We make pool fittings on our own lines and sell them through dealers, who now ask us for an automatic cleaner for domestic pools.
Please design a two-wheeled suction-side pool cleaner: a head that drives itself over the floor at the end of the suction hose.

1. Volume is 30,000 a year. Factory cost, with leader hose and a five-year share of the tools, should stay under 32 US dollars.
2. The only power is the pool pump's suction: 5.6 m³/h, with about 10 kPa available across the head. A blocked line can reach 0.3 bar. No electrical supply.
3. It takes the push-on cuff of standard 38 mm (1.5 inch) sectional pool hose. It must pull a 12 m string of floating hose, and the hose must not wind up as the head turns.
4. The head without hose is at most 320 mm wide and 260 mm high when upright, to suit our carton. Dry mass is at most 2.6 kg.
5. The owner lifts it out full of water by a handle: 100 N.
6. Working speed is at least 5 m/min. It runs straight for at least 2.5 m, then turns by itself. Successive turns must differ, so that it does not repeat one path, and it must get out of corners.
7. It crosses drain covers 10 mm high.
8. Leaves, and stones up to 8 mm, go through to the pool's filter without jamming it.
9. It lives in chlorinated water with sand, and in full sun. Nothing in it may need grease or oil.
10. The owner opens it without tools. A dealer can replace worn parts in the water passage with one screwdriver.

## Design

### What the water has to do

The water must haul the hose, time the turns and carry the dirt. At 0.106 m/s, 12 m of 46 mm hose dragged fully broadside resists with ½ × 1000 × 0.106² × 1.2 × 0.55 m² = 3.7 N. I take that as the hauling load. The other cases are a stalled wheel, a 100 N lift, a blocked line at 0.3 bar and an 8 mm stone in the water passage.

### Choices that fix the layout

| Choice | Taken | Alternative | What decides |
|---|---|---|---|
| Drive | One turbine for both wheels | One turbine per wheel | A second chamber adds 50.5 mm: 331 mm wide against 320 |
| Turbine position | On the wheels' line | Above a through axle | 48.5 mm higher puts the hose spigot 277 mm above the floor, against 260 |
| Turning | Left wheel reverses | Left wheel stops | A stopped wheel stays against the wall in a corner |
| Vanes | Hinged | Fixed at full reach | Fixed tips leave 1.1 mm for an 8 mm stone |
| Wheels | Two alike, each with both tooth rings | A simpler right wheel | The cost aim: the unused ring costs about 17 g, a second wheel mould far more |

The turbine's 12-tooth pinion has a root diameter of 10.1 mm, so a 12 mm axle cannot pass through it. The wheels therefore run on stub axles, and the turbine on a 6.35 mm shaft between them.

### A turbine that lets stones through

Six vanes swing 38° in the hub's sockets. Their tips reach 38.9 mm when spread and 31.2 mm when folded, in a chamber of 40 mm radius. A folded vane leaves 8.8 mm. One turn takes π × (38.9² − 31.2²) × 46 = 78 cm³, so 10 kPa gives about 0.12 N m at stall. I size the gears for 0.13 N m. At work I estimate 0.04 N m at 330 rpm, still to be tested.

### From turbine to tread

The train runs 12 teeth to 20, 20 and 34, then a 12-tooth pinion drives a 138-tooth ring in each wheel: 34/12 × 138/12 = 32.6 to 1.

| Axis | Needed | Available |
|---|---|---|
| Drive shaft | 3.7 N × 0.1 m × 12/138 = 0.03 N m | 0.04 × 34/12 = 0.11 N m before losses |
| Wheels | 3.7 N at the treads | About 0.35 N m each after friction (estimate), or 7 N together on 100 mm radius |
| Cam | 33 N × 4.5 mm / 0.227 rad = 0.65 N m before friction | 0.04 × 729 = 29 N m before losses |
| Steering slide | 26 N against tooth forces at stall | 27 N from two springs |

Each wheel has two 6801 bearings, because it carries load outboard of the chassis. The lightly loaded gears run as plain bores on stainless pins, which saves bearings and serves the cost aim.

### Turning without electricity

The left pinion sits between two facing rings in its wheel. In the outer 138-tooth ring it drives forward; on the inner 104-tooth ring it drives backward. The ring positions are 5 mm apart. A slide moves the shaft 4.5 mm, and the overhang makes that 5.2 mm at the pinion.

Six 3:1 stages turn a cam once per 729 turns of the turbine. All six gears come from one mould, again for cost. The cam's shortest high arc, 80.75°, gives 80.75/360 × 729/32.6 × 0.628 m = 3.1 m straight. Its three dips have flats of 5°, 12° and 16.5°, so the turns differ. I estimate 300°, 450° and 540°, including the ramps.

With one wheel reversed, each turn of the drive shaft yaws the head by (55 + 73) mm / 250 mm, or 29°. A stopped wheel would give 12.5°.

### Skirts, lean and raised blocks

Five front and four rear skirts close the space ahead of and behind the inlet. They are acetal, which sinks, and hang on 3 mm rods. The front knuckles clear the floor by 100 − 83 − 3.4 = 13.6 mm upright. The hose can pull the body back about 48°; there the folded rear skirts meet the floor behind the axle line and prop it. A raised block on each tyre lifts its side 6 mm once a turn, to free it from drains and corners.

### Materials and processes

At 30,000 a year, moulding suits nearly every shaped piece. The wheels also settle the mass: about 150 cm³ each in aluminium would add 0.4 kg to the pair and take the head to 2.7 kg.

| Pieces | Material | Process and what it asks |
|---|---|---|
| Cover, lower body, handle cap, collar, discs, nozzle, turbine cover | ASA, for sun | Injection moulding; 2.5 mm main walls, draft |
| Chassis | ABS, shaded by the body | Injection moulding, parted at shaft level; side slides form the bores; the two axle screws' holes, which cross them, are drilled afterwards |
| Wheels, gears, hub, cam, slide, roller, keeper, retainer, bushes, latches, skirts, swivel, centre caps | Acetal, runs wet without grease | Injection moulding; wheel and hub bores drilled afterwards |
| Pinion shafts | PBT-GF30, for stiffness | Injection moulding; end slides form the teeth |
| Vanes | PP | Injection moulding |
| Tyres | TPU | Injection moulding; stripped off the core |
| Float | Closed-cell foam | Moulding |
| Axles | Stainless 316 | Sawn from hexagon bar, turned |
| Main shaft, steering pin, skirt rods | Stainless 316 | Sawn, ends turned |
| Steering springs | Stainless 304 | Coiled |

Bought: leader hose, 6801 bearings, 4 mm pins, M5 wheel screws with a cross recess, and 3.5 × 16 tapping screws.

### Hose connection

There are no cables. The hose goes 29 mm onto a 38 mm spigot with a small retaining bead. The spigot is part of a swivel that turns in the turbine cover's neck, so the hose does not wind up. A foam float clips over the leader hose.

### Assembly and opening

1. Fit bushes and the left axle with its screw to the chassis; lay in the turbine and gears, then push in their pins and shaft.
2. Fit the retainer, right axle with its screw, slide group, right shaft, springs and keeper.
3. Screw on the turbine cover and drop in the swivel.
4. Screw the chassis into the lower body, and the nozzle with its skirts underneath.
5. Clip on the latches, snap down the cover, then fit wheels, hose and float.

To open it, pull off the hose and release two latches. Three screws free the turbine cover; each vane then slides out sideways at the top.

The turbine hub runs on the main shaft, which comes out through the right axle's bore. A 0.06 mm press fit there would hold the axle with about 3.4 MPa × 305 mm² × 0.3 = 310 N, too much for a dealer's hand. The right axle therefore slides in with 0.05 mm of play, and a tapping screw across its groove keeps it in. The wheel screw has the same No. 2 cross recess. With these two screws out, wheel and axle pull off. The main shaft also carries the cam, which the steering springs press back with 27 to 33 N and would push out of line once the shaft is gone. Four more screws therefore free the chassis, which lifts out of the lower body and gives the keeper room to come off forward; it is prised off with the screwdriver, and the springs are taken out. The retainer is then prised up, the main shaft drawn out by hand beside the gears, and the hub lifted out.

### Check against the brief

| Target | Verdict |
|---|---|
| 30,000 a year, 32 dollars | Not costed; shared moulds, one turbine and plain gear bores serve it. Parts, leader hose and the tools' share over 150,000 heads must be summed before release |
| 5.6 m³/h, 10 kPa | Turbine output to be tested |
| 0.3 bar, blocked | To be tested: the chamber's split side wall, taken as a strip along its free edge, sees 0.75 × 0.03 × 80²/2.5² = 23 MPa, before the effect of the shaft's notch. That peak must be worked out first, and the wall ribbed if its ABS and ASA halves can't bear it |
| 38 mm hose, no winding | Size met: 38 mm spigot; the swivel's turning under suction is to be tested |
| Pull 12 m of hose | To be tested: 7 N estimated against 3.7 N, if the tyres grip; their grip, from the head's weight in water and the suction, is still to be worked out |
| 320 × 260 mm | Met: 280 mm wide; 229 mm high, or 235 mm standing on a raised block |
| 2.6 kg | Met on estimate: 2.3 kg |
| 100 N lift | To be tested; one latch carrying it all sees about 27 MPa |
| 5 m/min | To be tested: 10.1 rpm × 0.628 m = 6.3 m/min |
| 2.5 m straight, differing turns | Straight run met by gearing: 3.1 m at least, which leaves 19% for slip. Three different dips set the turns; the pinion's crossing has a 1 N spring margin, and is to be tested with stiffer springs |
| Leave corners | To be tested |
| 10 mm drain covers | 13.6 mm clear upright. At 48° the folded rear skirts touch the floor and must ride up the cover: to be tested leaning back, and their runners made flatter if they catch |
| Leaves, 8 mm stones | To be tested; an 8 mm stone has 8.8 mm past a folded vane |
| Chlorine, sand, sun, no grease | Gears and bushes need no grease; the ball bearings' life flooded and without grease, wear and ageing are to be tested; the acetal and TPU outside need UV-stabilised grades |
| Opening and service | Opening met without tools; service met with one screwdriver for the vanes, by three screws, and for the nozzle and skirts, by four underneath. The turbine hub takes six more than the vanes: two at the right wheel and its 12 mm axle in a 12.05 mm bore, and four that free the chassis, so that the steering springs can come off. The hub's service isn't shown yet: whether the main shaft, with 10.5 mm bare to grip, still slides out by hand after a season of sand is to be tested, and more of it must be bared if not |

These weak spots stay open:
- The springs beat the stalled teeth by only about 1 N, less than a spring's usual load tolerance. They must be stiffer, and the cam has torque to spare for that.
- They are 304, less resistant to chlorides than the 316 elsewhere, and should become 316 too.
- The wheel rings are open to sand. If it wears the teeth, the body's ends need a guard lip.
- Creep may thin the left pinion's tooth overlap; the loss under the springs' steady load has to be calculated, and the cam's track raised if it is too much.
- The right axle may camber about 0.6° under 1 N m: about 0.4° in its plastic plates (estimate), and 0.05/11.8 rad, or 0.24°, from the play of its slide fit, which sand may widen. The right pinion's mesh must be checked at that angle, and the axle's boss lengthened if it suffers.

design.py (build123d, millimetres) builds the pieces and their assembly, and ends with product, the parts list, where each made piece names the folder of its shop programs. Its other words: bodies: what moves as one, the first standing still; joins: how the copies of a body hold; joints: a tree, each at 0 in the pose drawn; stops: copies that meet at the end of a range; loops: pins that close a linkage; couples: gears, screws, belts and cables; followers: pushed along until they touch; rolls: how it runs on the floor; springs: their two ends; order: each copy with the way it comes from, and how far; show: about six seconds of the product at work; along: threaded on before the wire is fixed; wobbles: wheels off centre; yearly: how many are made in a year; spec: the ratings, loads, sizes and flows of such a product; drives: what moves each axis. Part 1 of 2:

FILE: design.py
"""Two-wheel suction-side pool cleaner: a water turbine drives both wheels and a slow steering cam."""
import functools
import math

from build123d import *


# Body pieces are drawn upright about the middle of the wheel axis: x forward, y to the left, z up.
RIGHT, LEFT = -1, 1
UP, DOWN, AHEAD, TO_LEFT, TO_RIGHT = (0, 0, 1), (0, 0, -1), (1, 0, 0), (0, 1, 0), (0, -1, 0)
PITCH = 48                      # the hose pulls the body back about the wheel axis
WALL = 2.5
DRAFT = math.tan(math.radians(0.6))
PLAY = 0.2                      # between moulded faces that run
LEAD_IN = 0.5                   # chamfer at the mouth of a bore
PRESS_L = 8                     # a moulded press seat is parallel for this length

# Tyre, wheel, centre disc and cap: z runs outward from the wheel's inner face
TYRE_R, TREAD_R, RIM_R, FACE_R = 100, 93, 87, 82
WHEEL_Y, WHEEL_W = 110, 30
RIBS, RIB_ROOT, RIB_TIP, RIB_SHOULDER = 120, 2.8, 1.8, 6      # long and short ribs take turns
SHORT_RIB_IN, SHORT_RIB_DROP = 2.5, 0.5
BLOCK_R, BLOCK_W, BLOCK_WINDOW = 106, 14, (5.5, 3.6)
BLOCK_ANGLES = (-57, -162)      # right and left, from straight ahead
LIP_Z, STRETCH = 26.3, 0.7      # the tyre is stretched so far over the rim
KEYS, KEY_W, KEY_H, KEY_Z = 36, 2.4, 2, 20                      # rim teeth that key into the tyre
DISH = [(77, 30), (70, 28), (62, 23), (55.5, 18.2)]
DISH_BACK = [(55.6, 15.2), (66, 22.8), (73.5, 26.5), (77.5, 27.5)]
WEB_Z, HUB_R, HUB_H, HUB_BORE, SPOKES = 14, 13, 19, 19, 6
BEARING = (12, 21, 5)           # 6801: bore, outside, width
SEAT_RIBS, SEAT_GRIP, END_FLOAT = 8, 0.12, 0.3                  # crush ribs grip each outer ring; the inner rings slip on, and float
DISC_R, DISC_LIP = 53, (14.4, 22.6)                             # the lip lies under the cap's rim
DISC_FACE = [(52.4, 18), (38.4, 21), (37.6, 22.8), (17.4, 25.6)]
CAP_R, CAP_TOP, CAP_SEAT, CAP_RECESS = 17, 26.5, 22.3, 10.4
WHEEL_SCREW = (5, 12, 9.5, 3.7)         # ISO 7045, with the tapping screws' cross recess: thread, length, head, head height

# Wheel axle: pressed into the chassis on the left, slid in on the right, where the main shaft comes out. A hexagon keeps it from turning, and a screw across its groove from pulling out
AXLE_D, AXLE_GRIP, AXLE_HEX, AXLE_COLLAR, AXLE_NOSE, AXLE_END_Y = 12, 0.06, 14, 13.8, 7.5, 85.7
JOURNAL_PLAY = 0.01                     # 12 g6 for the 6801
AXLE_THREAD_L, TAP_DRILL, TAP_DRILL_L, SEAT_D, DRILL_POINT = 13.5, 4.2, 16, 6.4, 140      # the seat takes the main shaft's end
AXLE_SLIDE, AXLE_GROOVE = 0.05, (9, 93, 96.7)           # the right axle's play; the groove's root, and its y
AXLE_SCREWS, AXLE_SCREW_Z = [(-6.3, way * 94.8) for way in (RIGHT, LEFT)], 8.5

# Drum: radius along half its width; the middle panel is recessed and each end has a bead
BODY_Y, PANEL_Y, PANEL_R = 107, 36, 85.5
BARREL = [(39, 89), (60, 88), (78, 85.8), (92, 83.4), (97, 83.6), (101, 86), (104, 87), (109, 86)]
SHAFT_NOTCH_R = 8.4

# Hood: its crown as (angle from straight ahead, radius), and its section as (y, share of the rise)
HOOD_ROWS = [(22, 121), (34, 117), (45, 113.3), (55, 110), (66, 106.8), (80, 103.3), (95, 102), (108, 103),
             (118, 105), (125, 105.3), (131, 102.5), (137, 95.5), (144, 87), (151, 79)]
HOOD_SECTION = [(0, 1), (18, 0.995), (33, 0.98), (42, 0.9), (52, 0.68), (61, 0.39), (69, 0.16), (78, 0)]
HOOD_FOOT_R = 82
LEDGE_X, BROW_R = 82, 115       # the front of the hood is an arc in plan
LEDGE_ARCH = [(0, 76.5), (22, 77.8), (38, 78.8), (50, 74.5), (58, 68.3), (65, 61)]
FRONT_STEPS = [(77.4, 65), (78.3, 58), (79.2, 20)]              # x of each step under the ledge, and its foot
PANEL_X, PANEL_TOP = 77.4, 54
PORT_X, PORT_R, PORT_FOOT = 17, 31, 91
WINDOW_Z, BROW_Z, RIM_CHAMFER = (13, 25), 34, 0.8
DIMPLE_Y, DIMPLE_Z, DIMPLE_R, DIMPLE_DEPTH = 29, (24, 9, -8), 4.5, 0.5

# Handle: half its plan outside and inside at the seam, the seam's slope, and the arc of its top
HANDLE_OUT = [(-93, 0), (-89, 24), (-78, 44), (-58, 58.5), (-30, 65), (0, 66.5), (30, 66)]
HANDLE_IN = [(-79, 0), (-76, 19), (-67, 34), (-51, 45), (-28, 52), (0, 56), (30, 59)]
SEAM_Z, SEAM_SLOPE, CAP_END_X = 94, 0.265, 2
HANDLE_TOP = [(-100, 128.5), (-35, 110.5), (34, 78)]
HANDLE_EDGE_R, HANDLE_WALL, SEAM_GROOVE = 3, 2.2, 0.5
ROOT_BLEND = [(-61, 58, 63, 3), (-50, 62.2, 72, 9), (-35, 65.1, 80, 10), (-18, 66.6, 85.5, 8), (0, 67.1, 87.3, 5), (14, 66.9, 86.2, 1)]     # x, y and z of its corner, and its rise
SCOOP = [(-104, 103), (-82, 98.5), (-70, 91), (-63, 77), (-60, 52)]      # the finger room under the bar
TONGUES, TONGUE_L = [(-100, -70, -0.9, 0.9), (-30, -28.2, 45, 70), (-30, -28.2, -70, -45)], 4     # they locate the cap
ROOT_POCKET = (-4.6, 22, 57.6, 64)                                      # cores each root of the handle

# Lower body: half its underside from the band inward, and the floor above it
BELLY = [(96, -20), (84, -27), (22.5, -54.5)]
FLOOR = [(96, -17), (83, -24.7), (22, -52)]
FLOOR_Z, SOLE_Z = FLOOR[-1][1], BELLY[-1][1]
POSTS, POST_D, POST_TOP = [(-35, -96), (-35, 96), (44.5, -96), (16, 96)], 7.6, -3
SOLE_BOSSES = [(0, y) for y in (-92, -40, 40, 92)]
SOLE_DOWELS, DOWEL_D = [(-12, -70), (-12, 70)], 3.5
TAB_Y, TAB_H = 62, 4
TAPPING = (3.5, 16, 6.6, 2.9)           # thread, length, head, head height
PILOT_D, CLEAR_D = 2.8, 3.9

# Latches, front and rear: each clips on a bar of the lower body, and springs into a window of the cover
LATCH_AT, LATCH_W, LATCH_T, BAR_D, CLIP_GAP, CLIP_T = (79, -21), 33, 2, 5, 4.2, 1.7
LATCH_RAMP, LATCH_TAB, LATCH_CORNER_R = (87, 22), (88.6, 24.2), 4      # the hook's ramp ends outside the cover's rim, and flares into a tab for a finger
LATCH_HOOK, LATCH_MARGIN, LATCH_TAIL, LATCH_NOTCH_Z = 2.2, 0.25, 18, -14

# Skirts: pivot, heading, and the path from the pivot as (radius, degrees to the left) or (0, length). The rear row is given as if it were in front
SKIRT_SPAN, ROD_D, ROD_L, KNUCKLE_R = 206.5, 3, 207.5, 3.4
FRONT_AT, FRONT_HEADING, FRONT_PATH = (24.5, -83), 35, [(0, 16.5), (15, -185), (28, -47)]
REAR_AT, REAR_HEADING, REAR_PATH = (27, -58.5), 33.6, [(0, 22), (48, -55), (7, 90)]
FRONT_SKIRTS, FRONT_T, FRONT_LIFT = 5, 2.2, 60          # drawn hanging on its stops; upright, the floor lifts it 15 degrees, and it rides over 13 mm
REAR_SKIRTS, REAR_T, REAR_DROP = 4, 2.4, 60             # drawn folded on the belly, where its runner props the body; upright, it trails 49 degrees lower
GRIP_PITCH, GRIP_R, GRIP_DEPTH, GRIP_START, GRIP_ROWS = 3.6, 2.6, 0.25, 12.6, 13
NOZZLE_Z, PLATE_T, LUG_W, EYE_R, STOP_L, STOP_DEPTH = -76, 2.2, 3.4, 3.7, 12, 5.6
GUSSET_Y = (62, 99)

# Hose, float, swivel and collar
HOSE_D, HOSE_OUT, HOSE_ROOT, HOSE_PITCH = 38, 46, 40.5, 6.4             # 38 mm (1.5 inch) pool hose
BEAD_Z, BEAD_H = 121, 0.25                                              # a ring on the spigot, over which the cuff stretches
CUFF_Z, CUFF_L, BEND_Z, BEND_R, HOSE_RISE, MALE_CUFF_L = 100, 27, 173, 223, 50, 40
FLOAT_D, FLOAT_L, FLOAT_RIB, FLOAT_GAP, FLOAT_TURN = 80, 33, 40, 92, -46     # the float sits after that rib of the hose
NECK_R, NECK_TOP, FLANGE_R, PILOT_L, SPIGOT_TOP, SWIVEL_BORE = 24, 88, 25.5, 16, 129, 32
COLLAR_TOP, COLLAR_PLAY = 100, 3        # the play round the spigot lets the cover tilt off either latch

# Gears, all 20 degree involute
MODULE, THINNING = 1, 0.12
PINION, IDLER, DRIVE_GEAR, STEER_GEAR, OUTER_RING, INNER_RING = 12, 20, 34, 36, 138, 104
SHIFT = 0.3                             # profile shift: the pinions gain it, the drive gear and the steering wheels lose it
RING_SHIFT, RING_THINNING = 0.4, 0.3    # the same at the wheels, where the rings give all the backlash
IDLER_X = ((PINION + IDLER) / 2 + SHIFT, (PINION + 3 * IDLER) / 2 + SHIFT)
DRIVE_X = (OUTER_RING - PINION) / 2
STEER_X = (PINION + STEER_GEAR) / 2
STROKE = DRIVE_X - (INNER_RING + PINION) / 2
GEAR_Y, GEAR_W = 29, 8                  # the drive train lies on the right
STEER_Y, STEER_W, STEER_L, STAGES = 30, 5.5, 12.8, 6
STEER_STEP = (STEER_L + PLAY) / 2
ROOT_R = 0.38                           # at the roots of the steering gears, whose teeth lift the cam against its springs
SHAFT_D, SHAFT_Y, BORE_D, PIN_CHAMFER = 6.35, (-62, 95), 6.6, 0.8
STEER_PIN_Y, PIN_D, PIN_L, PIN_HUB_R = (27, 75.2), 4, 35, 4.3
RIGHT_D, RIGHT_CORE, RIGHT_HEX, RIGHT_GRIP = 10, 5, 8.5, 0.06
LEFT_D, LEFT_CORE, LEFT_COLLAR, PINION_Y = 15, 6.2, (18.6, 2), (106, 120)
DRIVE_HUB_R, DRIVE_HUB_L, SPLINE_L = 9.5, 25.3, 8
BUSH_D, BUSH_GRIP, BUSH_L, BUSH_FLANGE, BUSH_KEY, SLEEVE_Y = 16, 0.08, 8, (20, 1.5), (2, 1.2), (56, 102.5)
LATTICE_D, LATTICE_Y, LATTICE_BAYS, LATTICE_RAIL, LATTICE_RIB = 12, (-22, 66), 7, 2.8, 1.8

# Turbine
CHAMBER_R, CHAMBER_Y = 40, 24
SEAL_R, SEAL_Y, SEAL_GAP = 7.4, 27.3, 0.5             # the hub's round journals close the chamber's side walls, and run clear of them
VANES, SOCKET_R, SOCKET_WALL, VANE_W, VANE_T, VANE_ROOT, VANE_CORE, VANE_TIP = 6, 16, 1.8, 46, 1.8, 6.8, 3, 3
VANE_HEADING, VANE_PATH, VANE_SWING = -42, [(0, 4.5), (18, -76)], 19
HUB_Y, INLET = (-37, 36.3), (-10, 18, 20)             # inlet: from x, to x, half its width
COVER_SCREWS, EAR_T, EAR_PEG_R = [(48.5, 17), (-33, -33), (-33, 33)], 4, 2.8      # a peg on each boss locates the turbine cover's ear

# Steering
CAM_ALLOWANCE = 0.2             # the track stands so much higher, since cam and slide give that way under the springs
CAM_R, CAM_LIFT, CAM_FLANGE_R, CAM_Y, CAM_W, CAM_WEB, CAM_SOCKET = 34 + CAM_ALLOWANCE, 4.5, 38.5, 75.5, 10, 2.2, 6.5
CAM_RIBS, CAM_RIB_T, CAM_RIB_TOP = 9, 1.6, 9
CAM_DIPS, CAM_RAMP = [(60, 5), (177, 12), (298, 16.5)], 13      # middle and flat of each dip, in degrees
TRACK_Y = CAM_Y + (CAM_WEB + CAM_W) / 2                         # cam, roller and springs act in this one plane
ROLLER_D, ROLLER_Y, ROLLER_PIN_Y, ROLLER_BORE, ROLLER_GRIP = 10, (77.9, 86.5), (78, 98), 4.16, 0.06
TUNNEL_X, TUNNEL_Y, TUNNEL_Z = (39.7, 73.5), (72.5, 101), 20.6
SLIDE_SEAT, SLIDE_WAIST_Y, SLIDE_BORE, SLIDE_BOSS_R = 47.2, 94, 15.24, 4.3
KEEPER_T, KEEPER_ARM, KEEPER_BARB, KEEPER_Y = 3, (12.5, 1.8), 0.8, (74.5, 99)
SPRING_D, SPRING_WIRE, SPRING_COILS, SPRING_FREE, SPRING_Z = 7.2, 0.8, 20, 51, 14.2     # the pair gives 33 N on the cam's arcs, and 27 N in its dips against 26 N from the teeth at stall
SPRING_PEG = 12
KEEPER_X = TUNNEL_X[1] + PLAY
SPRING_L = KEEPER_X - SLIDE_SEAT

# Chassis: each axle passes two side plates, which the beams tie together
SIDE_Y, INNER_Y, SIDE_Z = (101, 104), (88.7, 91.2), (-28, 18)
REAR_X, LEFT_BEAM_X, RIGHT_BEAM_X, BEAM_Z, RIB_Z, BOSS_L = (-47.5, -44.5), (46, 49), (50, 53), (-24, 14), 8, 14
PIN_WALLS_Y, PIN_SLEEVE_Y = (38, 62, 74), 49
STEER_WALL_Y = (69.5, 72.5)
RAIL_X, RAIL_W, RAIL_GAP = 7.5, 3.5, 0.55
RETAINER_X, RETAINER_BARB = (-8, 44), 0.6


# Outlines and solids that several pieces share

def polar(r, degrees):
    return Vector(r * math.cos(math.radians(degrees)), r * math.sin(math.radians(degrees)))


def chain(*runs):
    """A closed outline through runs of points: a list is straight from point to point, a tuple is a curve."""
    edges, ends = [], []
    for run in runs:
        points = [Vector(p) for p in run]
        edges.append([Edge.make_spline(points)] if isinstance(run, tuple) else [Edge.make_line(a, b) for a, b in zip(points, points[1:])])
        ends.append((points[0], points[-1]))
    for k, (_, last) in enumerate(ends):
        first = ends[(k + 1) % len(ends)][0]
        if (first - last).length > 1e-6:
            edges[k].append(Edge.make_line(last, first))
    return Wire([e for run in edges for e in run])


def profile(*runs):
    """The sketch of an (r, z) outline."""
    return Plane.XZ * Face(chain(*runs))


def turned(*runs):
    return Solid.revolve(profile(*runs), 360, Axis.Z)


def sections(outline, *levels, on=Plane.XY):
    """The sketches of a drafted prism: outline(grow) at each (height, grow)."""
    return [on.offset(z) * Face(outline(grow)) for z, grow in levels]


def lofted(outline, *levels, on=Plane.XY):
    return Solid.make_loft([on.offset(z) * outline(grow) for z, grow in levels], True)


def grown(corners, grow):
    """The corners of a polygon whose sides are moved out."""
    corners = [Vector(p) for p in corners]
    pairs = list(zip(corners, corners[1:] + corners[:1]))
    hand = math.copysign(1, sum(a.cross(b).Z for a, b in pairs))
    normals = [Vector(b.Y - a.Y, a.X - b.X).normalized() * hand for a, b in pairs]
    return [p + (m + n) / (1 + m.dot(n)) * grow for p, m, n in zip(corners, normals[-1:] + normals, normals)]


def faceted(corners, *levels, on=Plane.XY):
    """A drafted prism with flat sides: the polygon, grown, at each (height, grow)."""
    rings = [[on.from_local_coords(p + Vector(0, 0, z)) for p in grown(corners, grow)] for z, grow in levels]
    sides = [[a[k - 1], a[k], b[k], b[k - 1]] for a, b in zip(rings, rings[1:]) for k in range(len(corners))]
    return Solid(Shell([Face(Wire.make_polygon(side)) for side in [rings[0], *sides, rings[-1]]]))


def parted(length):
    """The levels of a prism that is fullest in its middle, where the mould parts."""
    return (-length / 2, -DRAFT * length / 2), (0, 0), (length / 2, -DRAFT * length / 2)


def both_ways(outline, length):
    return lofted(outline, *parted(length))


def across(outline, half):
    """The prism of an (x, z) outline from y = -half to half."""
    return Solid.extrude(Plane.XZ.offset(-half) * Face(outline), (0, -2 * half, 0))


def ring(r, at=(0, 0)):
    return lambda grow: Pos(*at) * Wire.make_circle(r + grow)


def corners_of(x0, x1, y0, y1):
    return [(x0, y0), (x1, y0), (x1, y1), (x0, y1)]


def oblong(x0, x1, y0, y1):
    x0, x1, y0, y1 = *sorted((x0, x1)), *sorted((y0, y1))
    return lambda g: chain([(x0 - g, y0 - g), (x1 + g, y0 - g), (x1 + g, y1 + g), (x0 - g, y1 + g)])


def wall(x0, x1, y0, y1, z0, z1, way=1):
    """A wall that is drafted away from z = 0; with way = -1, a pocket that opens that way."""
    heights = [z0, 0, z1] if z0 < 0 < z1 else [z0, z1]
    return faceted(corners_of(x0, x1, y0, y1), *[(z, -way * DRAFT * abs(z)) for z in heights])


def cone(r, z0, z1, at=(0, 0), way=1):
    """A boss of radius r at z0 that narrows toward z1; with way = -1 it widens."""
    slim = r - way * DRAFT * abs(z1 - z0)
    return Solid.make_cone(r, slim, abs(z1 - z0), Plane((*at, z0), z_dir=(0, 0, z1 - z0)))


def rod(r, y0, y1, x=0, z=0, r1=None):
    """A round bar along y."""
    on = Plane((x, y0, z), x_dir=(0, 0, 1), z_dir=(0, y1 - y0, 0))
    return Solid.make_cone(r, r1, abs(y1 - y0), on) if r1 else Solid.make_cylinder(r, abs(y1 - y0), on)


def stepped(x, side, *steps):
    """A round bar along y on that side, through its (radius, y) steps."""
    return Pos(x, 0, 0) * turned([(0, steps[0][1]), *steps, (0, steps[-1][1])]).rotate(Axis.X, -90 * side)


def barrel(r, y0, y1, x=0):
    """A round boss along y whose ends are drafted away from z = 0."""
    return rod(r, y0, y1, x) & wall(x - r - 1, x + r + 1, y0, y1, -r - 1, r + 1)


def waisted(d, z0, z1, lead=LEAD_IN):
    """A running bore that opens from its middle toward both ends, each with a lead-in."""
    middle, flare = (z0 + z1) / 2, d / 2 + DRAFT * (z1 - z0) / 2
    return turned([(0, z0), (flare + lead, z0), (flare, z0 + lead), (d / 2, middle), (flare, z1 - lead), (flare + lead, z1), (0, z1)])


def hexagon(flats):
    """Its corners, two of them on x."""
    return [polar(flats / math.sqrt(3), 60 * k) for k in range(6)]


def block(x0, x1, y0, y1, z0, z1):
    return Solid.make_box(abs(x1 - x0), abs(y1 - y0), abs(z1 - z0), Plane((min(x0, x1), min(y0, y1), min(z0, z1))))


def flanks(count, grow, steps, gap_first=False, shift=0, thinning=THINNING):
    """Points up and down the flanks of an involute gear with a tooth, or a gap, on +x. Under the base circle the flanks are parallel."""
    pressure, r = math.radians(20), MODULE * count / 2
    base = r * math.cos(pressure)
    involute = lambda a: math.tan(a) - a
    # with a negative thinning it is the room inside an internal gear
    low, high = [r + (shift + h) * MODULE for h in ((-0.95, 1.25) if thinning < 0 else (-1.25, 0.95))]
    half = ((math.pi / 2 + 2 * shift * math.tan(pressure)) * MODULE - thinning) / (2 * r) + involute(pressure)
    width = lambda q: math.degrees(half + grow / q - involute(math.acos(base / q)) if q > base else math.asin((base * math.sin(half) + grow) / q))
    radii = [low + grow + (high - low) * k / steps for k in range(steps + 1)]
    middles = [(k + 0.5 * gap_first) * 360 / count for k in range(count)]
    return [tuple(polar(q, middle + way * width(q)) for q in radii[::-way]) for middle in middles for way in (-1, 1)]


def teeth(count, **form):
    return lambda grow: chain(*flanks(count, grow, 5, **form))


def tooth_ring(count, *levels, **form):
    """With so many teeth the flanks are straight."""
    return faceted([p for flank in flanks(count, 0, 1, **form) for p in flank], *levels)


def gear(count, z=0, grow=0.0, root_r=0.0, **form):
    face = Face(teeth(count, **form)(grow))
    if root_r:
        roots = face.vertices().group_by(lambda v: round(math.hypot(v.X, v.Y), 3))[0]
        face = face.fillet_2d(root_r - grow, roots)
    return Pos(0, 0, z) * face


def walk(path, heading):
    """Start and end of each line, or start, middle and end of each arc, of a path, as (point, heading)."""
    at, out = Vector(), []
    for radius, amount in path:
        if radius:
            centre = at + polar(radius, heading + math.copysign(90, amount))
            out.append([(centre - polar(radius, heading + amount * f + math.copysign(90, amount)), heading + amount * f) for f in (0, 0.5, 1)])
        else:
            out.append([(at + polar(amount * f, heading), heading) for f in (0, 1)])
        at, heading = out[-1][-1]
    return out


def strip(path, heading, thickness, free_end=False):
    """The outline of an even wall along a path; a free end is drafted like its sides."""
    def outline(grow):
        sides = [[[p + polar(way * (thickness / 2 + grow), h + 90) for p, h in leg] for leg in walk(path, heading)] for way in (1, -1)]
        for side in sides:
            side[-1][-1] += polar(grow * free_end, walk(path, heading)[-1][-1][1])
        legs = sides[0] + [[sides[0][-1][-1], sides[1][-1][-1]]] + [leg[::-1] for leg in sides[1][::-1]] + [[sides[1][0][0], sides[0][0][0]]]
        return Wire([Edge.make_three_point_arc(*leg) if len(leg) == 3 else Edge.make_line(*leg) for leg in legs])
    return outline


def both_sides(half):
    """A curve given from its middle outward, completed by its mirror image in the second coordinate."""
    return [(a, -b) for a, b in half[:0:-1]] + list(half)


def beside(points, distance):
    """The points of a curve, moved to its left."""
    curve = Edge.make_spline([Vector(p) for p in points])
    return tuple(Vector(p) + curve.tangent_at(Vector(p)).rotate(Axis.Z, 90) * distance for p in points)


def front_and_rear(*shapes):
    return [s.rotate(Axis.Z, turn) for s in shapes for turn in (0, 180)]


# Wheels

def make_tyre():
    def rib(inset, top):
        side = chain([(TREAD_R - 1, inset - 1), (top - 1, inset - 1), (top, SHORT_RIB_IN), (top - 0.25, WHEEL_W - RIB_SHOULDER - inset),
                                (top - 2, WHEEL_W - RIB_SHOULDER / 3 - inset), (TREAD_R - 1, WHEEL_W - inset)])
        wedge = [(TREAD_R - 2, -RIB_ROOT / 2), (TYRE_R + 1, -RIB_TIP / 2), (TYRE_R + 1, RIB_TIP / 2), (TREAD_R - 2, RIB_ROOT / 2)]
        return across(side, RIB_ROOT) & faceted(wedge, (-2, 0.1), (SHORT_RIB_IN, 0.16), (WHEEL_W + 1, 0.16 - DRAFT * WHEEL_W))
    long, short = rib(0, TYRE_R), rib(SHORT_RIB_IN, TYRE_R - SHORT_RIB_DROP)

    def lug(grow):
        square = Face(oblong(TREAD_R - 1.5, BLOCK_R, -BLOCK_W / 2, BLOCK_W / 2)(grow))
        return square.fillet_2d(2.5, square.vertices().group_by(Axis.X)[-1]).outer_wire()
    with BuildPart() as tyre:
        revolve(profile([(RIM_R - STRETCH + 0.3, -1), (TREAD_R + 0.2, -1), (TREAD_R + 0.3, SHORT_RIB_IN), (TREAD_R, WHEEL_W - 1.5), (TREAD_R - 1.5, WHEEL_W + 0.2),
                         (FACE_R + 0.1, WHEEL_W + 0.2), (FACE_R + 0.2, LIP_Z), (RIM_R - STRETCH, LIP_Z)]), Axis.Z)
        add([(long if k % 2 == 0 else short).rotate(Axis.Z, k * 360 / RIBS) for k in range(2, RIBS - 1)])
        # the raised block lifts the cleaner over drains and out of corners
        loft(sections(lug, (-1, -0.1), (SHORT_RIB_IN, 0), (WHEEL_W - 1.8, -DRAFT * WHEEL_W)), ruled=True)
        for way in (1, -1):
            window = oblong(BLOCK_R - 3 - BLOCK_WINDOW[0], BLOCK_R - 3, way, way * (1 + BLOCK_WINDOW[1]))
            loft(sections(window, (-2, -DRAFT * WHEEL_W / 2), (WHEEL_W, DRAFT * WHEEL_W / 2)), ruled=True, mode=Mode.SUBTRACT)
        slot = faceted(corners_of(RIM_R - 2, RIM_R + KEY_H, -KEY_W / 2, KEY_W / 2), (KEY_Z - 0.1, DRAFT * (LIP_Z - KEY_Z)), (LIP_Z, 0))
        with PolarLocations(0, KEYS):
            add(slot, mode=Mode.SUBTRACT)
    return tyre.part


def make_wheel():
    seat, width = BEARING[1] / 2 - 0.04, BEARING[2]
    outer_r, inner_r, back = OUTER_RING / 2, INNER_RING / 2, WEB_Z - WALL
    with BuildPart() as wheel:
        revolve(profile([(FACE_R + 0.05, LIP_Z), (FACE_R, WHEEL_W - 0.6), (FACE_R - 0.6, WHEEL_W), DISH[0]], tuple(DISH),
                        [DISH[-1], (DISC_R + 0.3, WEB_Z + 3.6), (DISC_R + 0.25, WEB_Z),
                         (HUB_R + 0.1, WEB_Z), (HUB_R, HUB_H), (seat + 0.4, HUB_H), (seat, HUB_H - 0.4), (seat, HUB_H - width), (HUB_BORE / 2, HUB_H - width),
                         (HUB_BORE / 2, width), (seat, width), (seat, 0.4), (seat + 0.4, 0), (HUB_R, 0), (HUB_R + 0.15, back), (DISH_BACK[0][0] - 0.1, back), DISH_BACK[0]],
                        DISH_BACK,
                        [DISH_BACK[-1], (FACE_R - WALL, WHEEL_W - WALL), (FACE_R - WALL + 0.1, LIP_Z - WALL), (RIM_R - WALL, LIP_Z - WALL), (RIM_R - WALL + 0.25, 1),
                         (RIM_R - 0.7, 1), (RIM_R - 0.25, 2), (RIM_R, LIP_Z)]), Axis.Z)
        # two facing tooth rings: the outer drives forward, the inner backward
        blank = turned([(outer_r - 2, 0), (outer_r + 3.8, 0), (outer_r + 4.1, WHEEL_W - 2.4), (outer_r - 2, WHEEL_W - 5.4)])
        add(blank - tooth_ring(OUTER_RING, (-1, DRAFT + 0.05), (WHEEL_W, 0.05 - DRAFT * WHEEL_W), shift=RING_SHIFT, thinning=-RING_THINNING))
        add(tooth_ring(INNER_RING, (0, -0.05), (back + 0.5, DRAFT * WEB_Z - 0.05), shift=-RING_SHIFT, thinning=RING_THINNING) - cone(inner_r - 3.8, -1, WEB_Z))
        key = faceted(corners_of(RIM_R - 1, RIM_R + KEY_H, -KEY_W / 2, KEY_W / 2), (KEY_Z, -DRAFT * (LIP_Z - KEY_Z)), (LIP_Z, 0))
        with PolarLocations(0, KEYS):
            add(key)
        with PolarLocations(BEARING[1] / 2 - SEAT_GRIP + 0.6, SEAT_RIBS):
            for mouth, way in ((0, 1), (HUB_H, -1)):
                add(turned([(0, mouth + way * 0.5), (0.3, mouth + way * 0.5), (0.6, mouth + way * 1.3), (0.6, mouth + way * (width + 0.5)), (0, mouth + way * (width + 0.5))]))
        spoke = faceted(corners_of(HUB_R - 1, inner_r - 3, -0.9, 0.9), (back - 6, -0.1), (back + 0.5, 0))
        with PolarLocations(0, SPOKES):
            add(spoke)
    return wheel.part


def make_centre_disc():
    """It lies in the wheel's recess, and the centre cap keeps it there."""
    (hole, top), (lip_r, lip_z), skin = DISC_FACE[-1], DISC_LIP, 2
    under = [(r - 1.4, z - skin) for r, z in DISC_FACE[2:0:-1]]
    with BuildPart() as disc:
        revolve(profile([(DISC_R, WEB_Z), (DISC_R - 0.05, WEB_Z + 3.4), *DISC_FACE, (hole - 0.1, lip_z), (lip_r, lip_z), (lip_r + 0.1, lip_z - skin),
                         (hole + skin - 0.2, lip_z - skin), (hole + skin, top - skin - 0.3), *under, (DISC_R - skin - 0.1, WEB_Z + 2.4), (DISC_R - skin, WEB_Z)]), Axis.Z)
    return disc.part


def make_centre_cap():
    recess, hole, foot = CAP_RECESS / 2, AXLE_NOSE / 2 + 0.1, BEARING[0] / 2 + 1.4
    with BuildPart() as cap:
        revolve(profile([(hole, HUB_H + END_FLOAT), (foot, HUB_H + END_FLOAT), (foot + 0.1, CAP_TOP - WALL), (CAP_R - 2, CAP_TOP - WALL - 0.4), (CAP_R - 1.9, CAP_TOP - 3.6), (CAP_R, CAP_TOP - 3.6),
                         (CAP_R - 0.1, CAP_TOP - 1), (CAP_R - 0.8, CAP_TOP - 0.4), (recess + 0.4, CAP_TOP), (recess, CAP_TOP - 0.4), (recess - 0.1, CAP_SEAT), (hole, CAP_SEAT)]), Axis.Z)
    return cap.part


AXLE_END, HEX_Z, GROOVE_Z = AXLE_END_Y - WHEEL_Y, [y - WHEEL_Y for y in SIDE_Y], [y - WHEEL_Y for y in AXLE_GROOVE[1:]]
SEAT_L = SHAFT_Y[1] - AXLE_END_Y


def make_wheel_axle():
    """Its nose passes through the centre cap, so that the wheel screw tightens on steel and the bearings keep their float."""
    r, journal, collar, nose, groove, c = AXLE_D / 2, (BEARING[0] - JOURNAL_PLAY) / 2, AXLE_COLLAR / 2, AXLE_NOSE / 2, AXLE_GROOVE[0] / 2, LEAD_IN
    shoulder, thread, slope = HUB_H + END_FLOAT, WHEEL_SCREW[0] / 2, math.tan(math.radians(90 - DRILL_POINT / 2))
    with BuildPart() as axle:
        revolve(profile([(0, AXLE_END), (r - c, AXLE_END), (r, AXLE_END + c), (r, GROOVE_Z[0]), (groove, GROOVE_Z[0]), (groove, GROOVE_Z[1]), (r, GROOVE_Z[1]),
                         (r, HEX_Z[0]), (collar, HEX_Z[0]), (collar, 0), (journal, 0), (journal, shoulder - c), (journal - c, shoulder), (nose, shoulder),
                         (nose, CAP_SEAT - 0.2), (nose - 0.2, CAP_SEAT), (0, CAP_SEAT)]), Axis.Z)
        with BuildSketch(Plane.XY.offset(HEX_Z[0])):
            RegularPolygon(AXLE_HEX / 2, 6, major_radius=False)
        extrude(amount=HEX_Z[1] - HEX_Z[0])
        revolve(profile([(0, CAP_SEAT), (thread, CAP_SEAT), (thread, CAP_SEAT - AXLE_THREAD_L), (TAP_DRILL / 2, CAP_SEAT - AXLE_THREAD_L), (TAP_DRILL / 2, CAP_SEAT - TAP_DRILL_L),
                         (0, CAP_SEAT - TAP_DRILL_L - slope * TAP_DRILL / 2)]), Axis.Z, mode=Mode.SUBTRACT)
        revolve(profile([(0, AXLE_END), (SEAT_D / 2 + c, AXLE_END), (SEAT_D / 2, AXLE_END + c), (SEAT_D / 2, AXLE_END + SEAT_L), (0, AXLE_END + SEAT_L + slope * SEAT_D / 2)]),
                Axis.Z, mode=Mode.SUBTRACT)
    return axle.part


# Cover, handle and lower body

@functools.cache
def drum(inset):
    """The barrel between the wheels, inset from its outer face; its ends are drafted away from the seam."""
    barrel = [(r - inset * (1.15 if 98 < y < 103 else 1), y + inset * (0.4 if y < 40 else 0)) for y, r in BARREL]
    step, far = (PANEL_R - inset, PANEL_Y + inset * 0.4), BARREL[-1][0]
    left, right = tuple(barrel), tuple((r, -y) for r, y in barrel[::-1])
    solid = turned([(0, -far)], right, [(step[0], -step[1]), step], left, [(0, far)]).rotate(Axis.Z, 90).rotate(Axis.X, 90)
    return solid & wall(-TYRE_R, TYRE_R, inset - BODY_Y, BODY_Y - inset, -TYRE_R, TYRE_R)


def brow(x, z0, z1, way=1):
    """All that lies behind an arc of the hood's front."""
    return cone(BROW_R + x - LEDGE_X, z0, z1, (LEDGE_X - BROW_R, 0), way)


@functools.cache
def hood(inset):
    """The raised middle of the cover, lofted through radial sections."""
    slices = []
    for angle, crown in HOOD_ROWS:
        foot = min(HOOD_FOOT_R, crown - 3)
        steep = 1.35 if angle > 128 else 1.05
        half = [(foot + (crown - foot) * share - inset * (steep + (0.15 if 40 < y < 70 else 0)), y) for y, share in HOOD_SECTION]
        outline = chain(tuple(both_sides(half)), [(60, half[-1][1]), (60, -half[-1][1])])
        slices.append(outline.rotate(Axis.Y, -angle))
    return Solid.make_loft(slices)


def handle_band(inset, way=1):
    """The U of the handle, inset from its faces; it narrows upward, or with way = -1 widens."""
    def outline(grow):
        reach = -1 if inset else None
        return chain(beside(both_sides(HANDLE_OUT[:reach]), grow - inset), beside(both_sides(HANDLE_IN[:reach]), inset - grow)[::-1])
    level = SEAM_Z + 15
    return lofted(outline, *[(z, way * (level - z) * DRAFT * (2.5 if way > 0 else 1)) for z in (40, 135)])


def under_handle_top(drop):
    a, b, c = [(x, z - drop) for x, z in HANDLE_TOP]
    return across(Wire([Edge.make_three_point_arc(a, b, c), *Wire.make_polygon([c, (c[0], 30), (a[0], 30), a], False).edges()]), 80)


def seam_z(x):
    return SEAM_Z - SEAM_SLOPE * x


def over_seam(end, lean):
    return across(chain([(-110, seam_z(-110)), (end, seam_z(end)), (end + lean, 140), (-110, 140)]), 80)


def scoop(grow=0.0, half=78):
    curve = beside(SCOOP, grow)
    return across(chain(curve, [(curve[-1].X + 1, 0), (curve[0].X, 0)]), half)


def under_hood(inset):
    return hood(inset) & brow(FRONT_STEPS[0][0] - inset + 0.5, 10, 125)


def root_blend(way):
    """The hollow sweep from the handle's outer wall into the drum; it dies away at both ends."""
    def section(x, y, z, rise):
        top, hollow, toe = [(x, way * (y + a), z + b) for a, b in ((-0.6, rise), (0.3 * rise - 0.4, 0.22 * rise - 0.5), (1.2 * rise, -0.15 * rise - 0.7))]
        buried = Wire.make_polygon([toe, (x, toe[1], z - 5), (x, way * (y - 2), z - 5), top], False)
        return Wire([Edge.make_three_point_arc(top, hollow, toe), *buried.edges()])
    return Solid.make_loft([section(*row) for row in ROOT_BLEND])


def root_pockets(grow):
    x0, x1, y0, y1 = ROOT_POCKET
    pockets = [faceted(corners_of(x0, x1, way * y0, way * y1), (70, grow + 0.3), (100, grow - 0.1)) for way in (1, -1)]
    return [(pocket & under_handle_top(WALL - grow)) - Pos(0, 0, grow - WALL) * over_seam(x1 + 5, 0) for pocket in pockets]


def dimples(heights):
    spots = [(math.degrees(math.asin(z / PANEL_R)), way * DIMPLE_Y) for z in heights for way in (1, -1)]
    ball = lambda y: Solid.make_sphere(DIMPLE_R, Plane((PANEL_R + DIMPLE_R - DIMPLE_DEPTH, y, 0), x_dir=(1, 0, 0), z_dir=(0, 0, 1)))
    return front_and_rear(*[ball(y).rotate(Axis.Y, -angle) for angle, y in spots])


def end_notches(way):
    """Room in the end walls for the axles and the pinion shafts, open toward the seam."""
    def notch(x0, x1):
        r = SHAFT_NOTCH_R
        left, right = (x0 - r, way * 0.5), (x1 + r, way * 0.5)
        arcs = [Edge.make_three_point_arc(left, (x0 - 0.7 * r, way * 0.75 * r), (x0 - 0.1, way * r)),
                Edge.make_line((x0 - 0.1, way * r), (x1 + 0.1, way * r)),
                Edge.make_three_point_arc((x1 + 0.1, way * r), (x1 + 0.7 * r, way * 0.75 * r), right)]
        outline = Wire(arcs + Wire.make_polygon([right, (right[0] + 0.1, -way * 2), (left[0] - 0.1, -way * 2), left], False).edges())
        return across(outline, BODY_Y + 1) - block(-TYRE_R, TYRE_R, 5 - BODY_Y, BODY_Y - 5, -20, 20)
    return [*notch(0, 0).solids(), *notch(DRIVE_X - STROKE, DRIVE_X).solids()]


def port_hole():
    return cone(PORT_R + 0.15, PORT_FOOT - 1, 110, (PORT_X, 0))


def make_cover():
    on_front = Plane((50, 0, 0), x_dir=(0, 1, 0), z_dir=(1, 0, 0))
    arch = lambda g: chain(beside([(y, z) for z, y in both_sides([(z, y) for y, z in LEDGE_ARCH])], g), [(LEDGE_ARCH[-1][0] + 2 + g, 10), (-LEDGE_ARCH[-1][0] - 2 - g, 10)])
    panel = lambda g: (f := Face(oblong(-PANEL_Y - 1.5, PANEL_Y + 1.5, 5, PANEL_TOP)(g))).fillet_2d(7 + g, f.vertices().group_by(Axis.Y)[-1]).outer_wire()
    with BuildPart() as nose:
        add(hood(0))
        add(brow(LEDGE_X + 0.7, 10, 125), mode=Mode.INTERSECT)
        # stepped face under the ledge, and the top of the recessed panel
        (x0, z0), (x1, z1), (x2, _) = [(BROW_R + x - LEDGE_X, z) for x, z in FRONT_STEPS]
        face = Pos(LEDGE_X - BROW_R, 0) * turned([(0, 0), (x2, 0), (x2, z1 - 1), (x1, z1), (x1, z0 - 1), (x0, z0), (x0, 100), (0, 100)]).rotate(Axis.Z, 180)
        add(lofted(arch, (0, -0.6), (40, 0.2), on=on_front) - face, mode=Mode.SUBTRACT)
        add(lofted(panel, (0, -1.5), (40, 0.5), on=on_front) - brow(PANEL_X, 0, 70), mode=Mode.SUBTRACT)
    with BuildPart() as grip:
        add(handle_band(0))
        add(under_handle_top(0), mode=Mode.INTERSECT)
        add([root_blend(way) for way in (1, -1)])
        add([over_seam(CAP_END_X, 1), scoop()], mode=Mode.SUBTRACT)
        add(Pos(0, 0, -SEAM_GROOVE) * over_seam(CAP_END_X - 3, 1) - handle_band(SEAM_GROOVE), mode=Mode.SUBTRACT)
        add((handle_band(HANDLE_WALL, -1) & wall(-110, CAP_END_X - 9, -80, 80, 30, 140, -1)) - scoop(WALL, 79), mode=Mode.SUBTRACT)
    with BuildPart() as cover:
        add(drum(0))
        add(nose.part)
        add(grip.part)
        ridge = faceted(corners_of(-LATCH_W / 2, LATCH_W / 2, BROW_Z - 3, BROW_Z + 3), (24, 0), (30.2, -1.6), on=on_front)
        add(front_and_rear(ridge))
        add(block(-120, 120, -120, 120, -120, 0), mode=Mode.SUBTRACT)
        add(drum(WALL), mode=Mode.SUBTRACT)
        add(under_hood(WALL), mode=Mode.SUBTRACT)
        add(root_pockets(0), mode=Mode.SUBTRACT)
        add(cone(PORT_R + WALL, PORT_FOOT, 110, (PORT_X, 0), -1) & hood(WALL / 2))
        add(port_hole(), mode=Mode.SUBTRACT)
        window = lofted(oblong(-LATCH_W / 2 - 0.4, LATCH_W / 2 + 0.4, *WINDOW_Z), (26, 0), (40, 0.15), on=on_front)
        lead_in = across(chain([(PANEL_R - RIM_CHAMFER, 0), (PANEL_R + 1, 0), (PANEL_R + 1, RIM_CHAMFER + 1)]), LATCH_W / 2 + 0.4)
        add(front_and_rear(window, lead_in) + end_notches(1) + dimples(DIMPLE_Z[:2]), mode=Mode.SUBTRACT)
    return cover.part


def make_handle_cap():
    with BuildPart() as cap:
        add(handle_band(0))
        add(under_handle_top(0), mode=Mode.INTERSECT)
        top = cap.faces().filter_by(GeomType.CYLINDER).sort_by(SortBy.AREA)[-1]
        fillet(top.edges().sort_by(SortBy.LENGTH)[-2:], HANDLE_EDGE_R)
        add(over_seam(CAP_END_X - 0.2, -1), mode=Mode.INTERSECT)
        hollow = handle_band(HANDLE_WALL + 0.3) & under_handle_top(HANDLE_WALL) & wall(-110, CAP_END_X - 9, -80, 80, 30, 140)
        ribs = [faceted(corners_of(*plan), (90, -0.2), (130, 0.25)) for plan in TONGUES]
        add(hollow - ribs, mode=Mode.SUBTRACT)
        below = Pos(0, 0, -TONGUE_L) * over_seam(0, 0) & under_handle_top(HANDLE_WALL) & handle_band(HANDLE_WALL + 0.15, -1)
        add([rib & below for rib in ribs])
    return cap.part


def belly(points, low):
    half = [(x, z) for x, z in points]
    return chain([(half[0][0], low), *half, *[(-x, z) for x, z in half[::-1]], (-half[0][0], low)])


def latch_notch():
    return wall(LATCH_AT[0] - 6, TYRE_R, -LATCH_W / 2 - 0.4, LATCH_W / 2 + 0.4, -40, LATCH_NOTCH_Z, -1)


def make_lower_body():
    span = SKIRT_SPAN / 2 + 0.1
    room = drum(WALL) - across(belly(FLOOR, -110), 120)
    with BuildPart() as body:
        add(drum(0))
        add(across(belly(BELLY, -110), 120) & wall(-120, 120, -span, span, -120, 0, -1), mode=Mode.SUBTRACT)
        add(block(-120, 120, -120, 120, 0, 120), mode=Mode.SUBTRACT)
        add(room, mode=Mode.SUBTRACT)
        # a notch with cheeks and a bar for each latch
        within = drum(WALL / 2) - across(belly([(x, z - 1.2) for x, z in FLOOR], -110), 120)
        cheeks = [wall(LATCH_AT[0] - 7, 90, way * (LATCH_W / 2 + 0.2), way * (LATCH_W / 2 + 3), -40, LATCH_AT[1] + BAR_D / 2 + 0.7, -1) & within for way in (1, -1)]
        add(front_and_rear(*cheeks))
        add(front_and_rear(latch_notch()), mode=Mode.SUBTRACT)
        add(front_and_rear(rod(BAR_D / 2, -LATCH_W / 2 - 2, LATCH_W / 2 + 2, *LATCH_AT)))
        # ribs that rise past the seam and locate the cover
        for way in (1, -1):
            rib = faceted(corners_of(80, 92, way * TAB_Y - 1, way * TAB_Y + 1), (-35, 0.2), (TAB_H, -0.22))
            add(front_and_rear((rib & within) - across(chain([(85, 0), (95, 0), (95, 10), (83.5, 10)]), 90)))
        # posts for the chassis above and the inlet nozzle below, and the hole for the inlet duct
        add([cone(POST_D / 2 + 0.5, FLOOR_Z - 1, POST_TOP, at) & within for at in POSTS])
        add([cone(POST_D / 2, FLOOR_Z - 1, SOLE_Z + 17, at) for at in SOLE_BOSSES])
        add([cone(PILOT_D / 2 + 0.05, POST_TOP, POST_TOP - 15, at) for at in POSTS], mode=Mode.SUBTRACT)
        add([cone(2.3, SOLE_Z, POST_TOP - 17, at) for at in POSTS], mode=Mode.SUBTRACT)
        add([cone(PILOT_D / 2 + 0.05, SOLE_Z, SOLE_Z + 15, at) for at in SOLE_BOSSES], mode=Mode.SUBTRACT)
        add([cone(DOWEL_D / 2 + 0.1, SOLE_Z, FLOOR_Z, at) for at in SOLE_DOWELS], mode=Mode.SUBTRACT)
        add(wall(INLET[0] - WALL - PLAY, INLET[1] + WALL + PLAY, -INLET[2] - WALL - PLAY, INLET[2] + WALL + PLAY, SOLE_Z - 0.01, FLOOR_Z + 1), mode=Mode.SUBTRACT)
        add(end_notches(-1), mode=Mode.SUBTRACT)
        add(dimples(DIMPLE_Z[2:]), mode=Mode.SUBTRACT)
    return body.part


def make_latch():
    """Drawn about its bar, z along the bar. Its tail bears on the belly, so that its long arm bends when the cover's edge or a finger pushes the hook out."""
    bar, inner, sill, clip, half = Vector(LATCH_AT), PANEL_R + PLAY, WINDOW_Z[0] + LATCH_MARGIN, BAR_D / 2 + 0.02, LATCH_W / 2
    tip = math.sqrt(PANEL_R ** 2 - sill ** 2) - LATCH_HOOK
    corner = Vector(BELLY[1]) - bar
    back = (Vector(BELLY[2]) - Vector(BELLY[1])).normalized()
    under = back.rotate(Axis.Z, 90)
    outside, inside = [[polar(r, a) - bar for a in angles] for r, angles in ((inner + LATCH_T, (-16, -10, -4, 2, 8)), (inner, (8.7, 3, -2, -7, -12.4)))]
    tab = Vector(LATCH_TAB)
    hook = [Vector(p) - bar for p in ((LATCH_RAMP[0] + 1.5, LATCH_RAMP[1] - 1.6), tab + Vector(1.6, -1.2), tab, LATCH_RAMP, (tip, sill + 0.8), (tip, sill))]
    tail = [corner + back * along + under * off for along, off in ((2.6, 0.05), (LATCH_TAIL, 0.05), (LATCH_TAIL + 1.3, LATCH_T), (0.6, LATCH_T))]
    mouth = [(0, -CLIP_GAP / 2), (-1.8, -CLIP_GAP / 2), (-5.5, -CLIP_GAP), (-5.5, CLIP_GAP), (-1.8, CLIP_GAP / 2), (0, CLIP_GAP / 2)]
    flared = ((-half, DRAFT * half), (0, 0), (half, DRAFT * half))

    def plate(g):
        points = grown([*outside, *hook, *inside, (3, 1.8), (3, -4.4), *tail], g)
        return chain(tuple(points[:5]), points[5:11], tuple(points[11:16]), points[16:])
    with BuildPart() as latch:
        loft(sections(plate, *parted(LATCH_W)), ruled=True)
        loft(sections(ring(clip + CLIP_T), *parted(LATCH_W)), ruled=True)
        loft(sections(ring(clip), *flared), ruled=True, mode=Mode.SUBTRACT)
        add(faceted(mouth, *flared), mode=Mode.SUBTRACT)
        with BuildSketch(Plane.YZ):
            with Locations(((tab - bar).Y + 0.3, 0)):
                RectangleRounded(2 * PANEL_R, LATCH_W + 0.4, LATCH_CORNER_R, align=(Align.MAX, Align.CENTER))
        extrude(amount=PANEL_R, both=True, mode=Mode.INTERSECT)
    return latch.part


def half_skirt(count):
    return (SKIRT_SPAN / count - PLAY) / 2


def skirt_blade(path, heading, thickness, count):
    """A skirt segment about its pivot, z along the rod; its knuckle is cut back at both ends for the lugs."""
    half = half_skirt(count)
    knuckle = half - LUG_W - PLAY
    with BuildPart() as blade:
        loft(sections(strip(path, heading, thickness, free_end=True), *parted(2 * half)), ruled=True)
        add([cone(EYE_R + 1.3, way * knuckle, way * (half + 1), way=-1) for way in (1, -1)], mode=Mode.SUBTRACT)
        loft(sections(ring(KNUCKLE_R), *parted(2 * knuckle)), ruled=True)
        add(waisted(ROD_D + PLAY, -knuckle, knuckle, 0.3), mode=Mode.SUBTRACT)
    return blade.part


def make_front_skirt():
    leg, (radius, curl), (foot, _) = FRONT_PATH
    columns = int(SKIRT_SPAN / FRONT_SKIRTS / GRIP_PITCH)
    first = math.radians(-curl) * radius
    pits = []
    for row in range(GRIP_ROWS):
        run = GRIP_START + row * GRIP_PITCH
        legs = [leg, (radius, -math.degrees(min(run, first) / radius))] + [(foot, -math.degrees((run - first) / foot))] * (run > first)
        at, way = walk(legs, FRONT_HEADING)[-1][-1]
        out = polar(1, way + 90)
        for k in range(columns - row % 2):
            z = (k - (columns - 1 - row % 2) / 2) * GRIP_PITCH
            pits.append(Solid.make_sphere(GRIP_R, Plane(at + out * (FRONT_T / 2 - DRAFT * abs(z) + GRIP_R - GRIP_DEPTH) + Vector(0, 0, z), x_dir=out, z_dir=UP)))
    with BuildPart() as skirt:
        add(skirt_blade(FRONT_PATH, FRONT_HEADING, FRONT_T, FRONT_SKIRTS))
        add(pits, mode=Mode.SUBTRACT)
    return skirt.part


def make_rear_skirt():
    with BuildPart() as skirt:
        add(skirt_blade(REAR_PATH, REAR_HEADING, REAR_T, REAR_SKIRTS))
    return skirt.part


SKIRT_ROWS = {1: (FRONT_AT, FRONT_HEADING, FRONT_T, FRONT_SKIRTS), -1: (REAR_AT, REAR_HEADING - REAR_DROP, REAR_T, REAR_SKIRTS)}

def hinge_row(way):
    """The front (1) or rear (-1) row in section: the wall that hangs from the sole plate, and the lug, on whose finger a dropped skirt lies."""
    (x, z), heading, thickness, count = SKIRT_ROWS[way]
    blade = thickness / 2 - DRAFT * (half_skirt(count) - LUG_W)
    finger = [Vector(x, z) + Vector(p).rotate(Axis.Z, heading) for p in ((2.5, -STOP_DEPTH), (STOP_L, -blade - 2.2), (STOP_L, -blade), (0, -blade))]
    face, foot = x - KNUCKLE_R - PLAY, finger[0].Y
    side = [(face - DRAFT * (SOLE_Z - z), SOLE_Z), (face + DRAFT * (z - foot), foot), (face - PLATE_T, foot), (face - PLATE_T + DRAFT * 1.2 * (foot - SOLE_Z), SOLE_Z - PLATE_T)]
    lug = [(face - 1, foot), *[(p.X, p.Y) for p in finger], (x, z + EYE_R), (face - 1, z + EYE_R)]
    return [[(way * a, b) for a, b in outline] for outline in (side, lug)]


def lug_places(way, half, hand):
    """A drafted slab at each end of each skirt; with hand = 1 it narrows upward."""
    (_, z), *_, count = SKIRT_ROWS[way]
    places = [(k / count - 0.5) * SKIRT_SPAN for k in range(count + 1)]
    return [faceted(corners_of(-60, 60, y - half, y + half), *[(z + h, -hand * DRAFT * h) for h in (-12, 12)]) for y in places]


def eye_slots(way):
    """Each eye is a slot from above beside a slot from below, between which the rod passes."""
    (x, z), r = SKIRT_ROWS[way][0], ROD_D / 2 + 0.05

    def slot(up):
        left, right = (way * x - r, z), (way * x + r, z)
        sides = Wire.make_polygon([right, (right[0] + 0.15, z + 9 * up), (left[0] - 0.15, z + 9 * up), left], False)
        return across(Wire([Edge.make_three_point_arc(left, (way * x, z - up * r), right), *sides.edges()]), SKIRT_SPAN / 2 + 1)
    middles = lug_places(way, LUG_W / 2, 1)
    return list((slot(1) - middles).solids()), [slot(-1) & slab for slab in middles]


def make_inlet_nozzle():
    """The sole plate: it carries the nozzle, and a keel in front and a lip behind carry the skirts' hinges."""
    (keel, _), (lip, _) = hinge_row(1), hinge_row(-1)
    half, foot, under = SKIRT_SPAN / 2, keel[1][1], SOLE_Z - PLATE_T
    duct = lambda g: oblong(INLET[0], INLET[1] - 0.5, -INLET[2], INLET[2])(g - 0.5)
    with BuildPart() as nozzle:
        add(across(chain(keel + lip[::-1]), half + 1))
        for way, ((x, z), *_) in SKIRT_ROWS.items():
            eye = [(way * (x + a), z + b) for a, b in ((0, EYE_R), (0.6 * EYE_R, 0.8 * EYE_R), (EYE_R, 0), (EYE_R + 0.1, -3.1), (-1, -3.1), (-1, EYE_R))]
            lug = across(chain(hinge_row(way)[1]), half + 5) + across(Wire([Edge.make_three_point_arc(*eye[:3]), *Wire.make_polygon([*eye[2:], eye[0]], False).edges()]), half + 5)
            add([lug & slab for slab in lug_places(way, LUG_W, 1)])
            add([slot for slots in eye_slots(way) for slot in slots], mode=Mode.SUBTRACT)
        loft(sections(oblong(-60, 60, -half, half), (foot - 1, 0), (SOLE_Z + 1, DRAFT * (foot - SOLE_Z - 2))), ruled=True, mode=Mode.INTERSECT)
        loft(sections(duct, (NOZZLE_Z, WALL), (under + 1, WALL + 0.25)), ruled=True)
        gusset = across(chain([(lip[3][0], under + 1), lip[3], (keel[2][0] + 0.5, foot + 1), (keel[2][0] + 0.5, under + 1)]), half)
        add([gusset & faceted(corners_of(-60, 60, way * y - 1, way * y + 1), (foot, -0.35), (SOLE_Z, 0)) for y in GUSSET_Y for way in (1, -1)])
        for at in SOLE_DOWELS:
            add(Pos(*at, SOLE_Z) * turned([(0, 0), (DOWEL_D / 2, 0), (DOWEL_D / 2 - 0.03, 2), (DOWEL_D / 2 - LEAD_IN, WALL), (0, WALL)]))
        loft(sections(duct, (NOZZLE_Z - 0.01, 0.6), (SOLE_Z + 0.01, 0)), ruled=True, mode=Mode.SUBTRACT)
        add([cone(CLEAR_D / 2, under - 1, SOLE_Z + 1, at, -1) for at in SOLE_BOSSES], mode=Mode.SUBTRACT)
    return nozzle.part


# Chassis and turbine

def chamber(grow, way):
    """The half of the turbine chamber above (1) or below (-1) the shaft, grown by a wall."""
    half, r = CHAMBER_Y + grow, CHAMBER_R + grow
    return rod(r, -40, 40) & wall(-60, 60, -half, half, *sorted((0, way * 50)))


def inlet_duct(grow, top):
    return wall(INLET[0] - grow, INLET[1] + grow, -INLET[2] - grow, INLET[2] + grow, SOLE_Z - (grow == 0), top)


def drawn_forward(x, y0, y1, half):
    """A pocket from that x out of the chassis' front, toward which it widens."""
    return faceted(corners_of(y0, y1, -half, half), (x, 0), (TYRE_R, DRAFT * (TYRE_R - x)), on=Plane.YZ)


def slide_tunnel():
    """The tunnel for the steering slide, the slots for the left shaft, and the window in its floor for the roller's boss."""
    floor, slots = TUNNEL_X[0], LEFT_BEAM_X[1] + 0.5
    tunnel = drawn_forward(floor - WALL, *TUNNEL_Y, TUNNEL_Z) - block(0, floor, INNER_Y[0], WHEEL_Y, -30, 30)
    return [tunnel, drawn_forward(slots, STEER_WALL_Y[0] - 0.6, TRACK_Y, LEFT_COLLAR[0] / 2 + 0.5), drawn_forward(slots, TRACK_Y, SIDE_Y[1] + 0.6, LEFT_D / 2 + 0.5),
            drawn_forward(ROLLER_X - CAM_LIFT - SLIDE_BOSS_R - 0.5, INNER_Y[0] - 1, ROLLER_PIN_Y[1] + 1, SLIDE_BOSS_R + 0.6)]


def chassis_bores(side):
    """The holes along y that are formed by stepped core pins from that side."""
    out, fit, r, c = SIDE_Y[1] + 1, BORE_D / 2 - 0.05, (AXLE_D + (AXLE_SLIDE if side == RIGHT else -AXLE_GRIP)) / 2, LEAD_IN

    def bore(x, small, big, mouth, end):
        return stepped(x, side, (big, out), (big, mouth + 1), (small + c, mouth + 0.1), (small, mouth - c), (small, end))
    on = Plane((0, 0, 0), x_dir=(1, 0, 0), z_dir=(0, side, 0))
    axle = [faceted(hexagon(AXLE_HEX + 0.1), (SIDE_Y[0], 0), (out, DRAFT * (out - SIDE_Y[0])), on=on), stepped(0, side, (r + 0.3, out), (r + 0.3, SIDE_Y[0]), (r, SIDE_Y[0] - c), (r, INNER_Y[0] - 1))]
    if side == LEFT:
        return [*axle, bore(STEER_X, fit, fit + c, STEER_WALL_Y[1], STEER_WALL_Y[0] - 1)]
    pins = [bore(x, small, small + c + 0.2, PIN_WALLS_Y[1], GEAR_Y + GEAR_W - 1) for x, small in ((0, fit), *[(x, PIN_D / 2 + 0.05) for x in IDLER_X])]
    seat, key = BUSH_D / 2, (BUSH_KEY[0] + PLAY) / 2
    keyway = block(DRIVE_X - seat - BUSH_KEY[1] - PLAY, DRIVE_X, side * out, side * (SLEEVE_Y[0] - 1), -key, key)
    return [*axle, *pins, keyway, stepped(DRIVE_X, side, (seat + c, out), (seat + c, SLEEVE_Y[1]), (seat, SLEEVE_Y[1] - c), (seat, SLEEVE_Y[0] - 1))]


def wall_notches():
    """Half round in the chassis and half in the turbine cover: for the turbine's journals and the steering pin."""
    return [rod(SEAL_R + SEAL_GAP, -SEAL_Y - 1, SEAL_Y + 1), rod(BORE_D / 2 - 0.05, STEER_PIN_Y[0] - PLAY, STEER_Y + 1, STEER_X)]


def cam_notch(grow):
    """The cradle for the cam's hub in the wall that ties the steering pin to both beams."""
    return rod(DRIVE_HUB_R + 2.5 + grow, STEER_WALL_Y[0] - 1, STEER_WALL_Y[1] + 1, -1.2, 1.9)


def gear_rails():
    """Two rails under each row of steering gears, and the troughs in them, where the gears lie until their shafts go in."""
    start, end, r = CHAMBER_Y + WALL, STEER_WALL_Y[0], STEER_GEAR / 2 + 0.95 - SHIFT + RAIL_GAP
    places = [(x, x + way * RAIL_X) for x in (0, STEER_X) for way in (1, -1)]
    rails = [wall(at - RAIL_W / 2, at + RAIL_W / 2, start - 1, end + 1, BEAM_Z[0], 0) for _, at in places]
    troughs = [rod(r, start, end, x) & wall(at - RAIL_W / 2, at + RAIL_W / 2, start + 0.8, end - 0.4, BEAM_Z[0], 0) for x, at in places]
    return rails, troughs
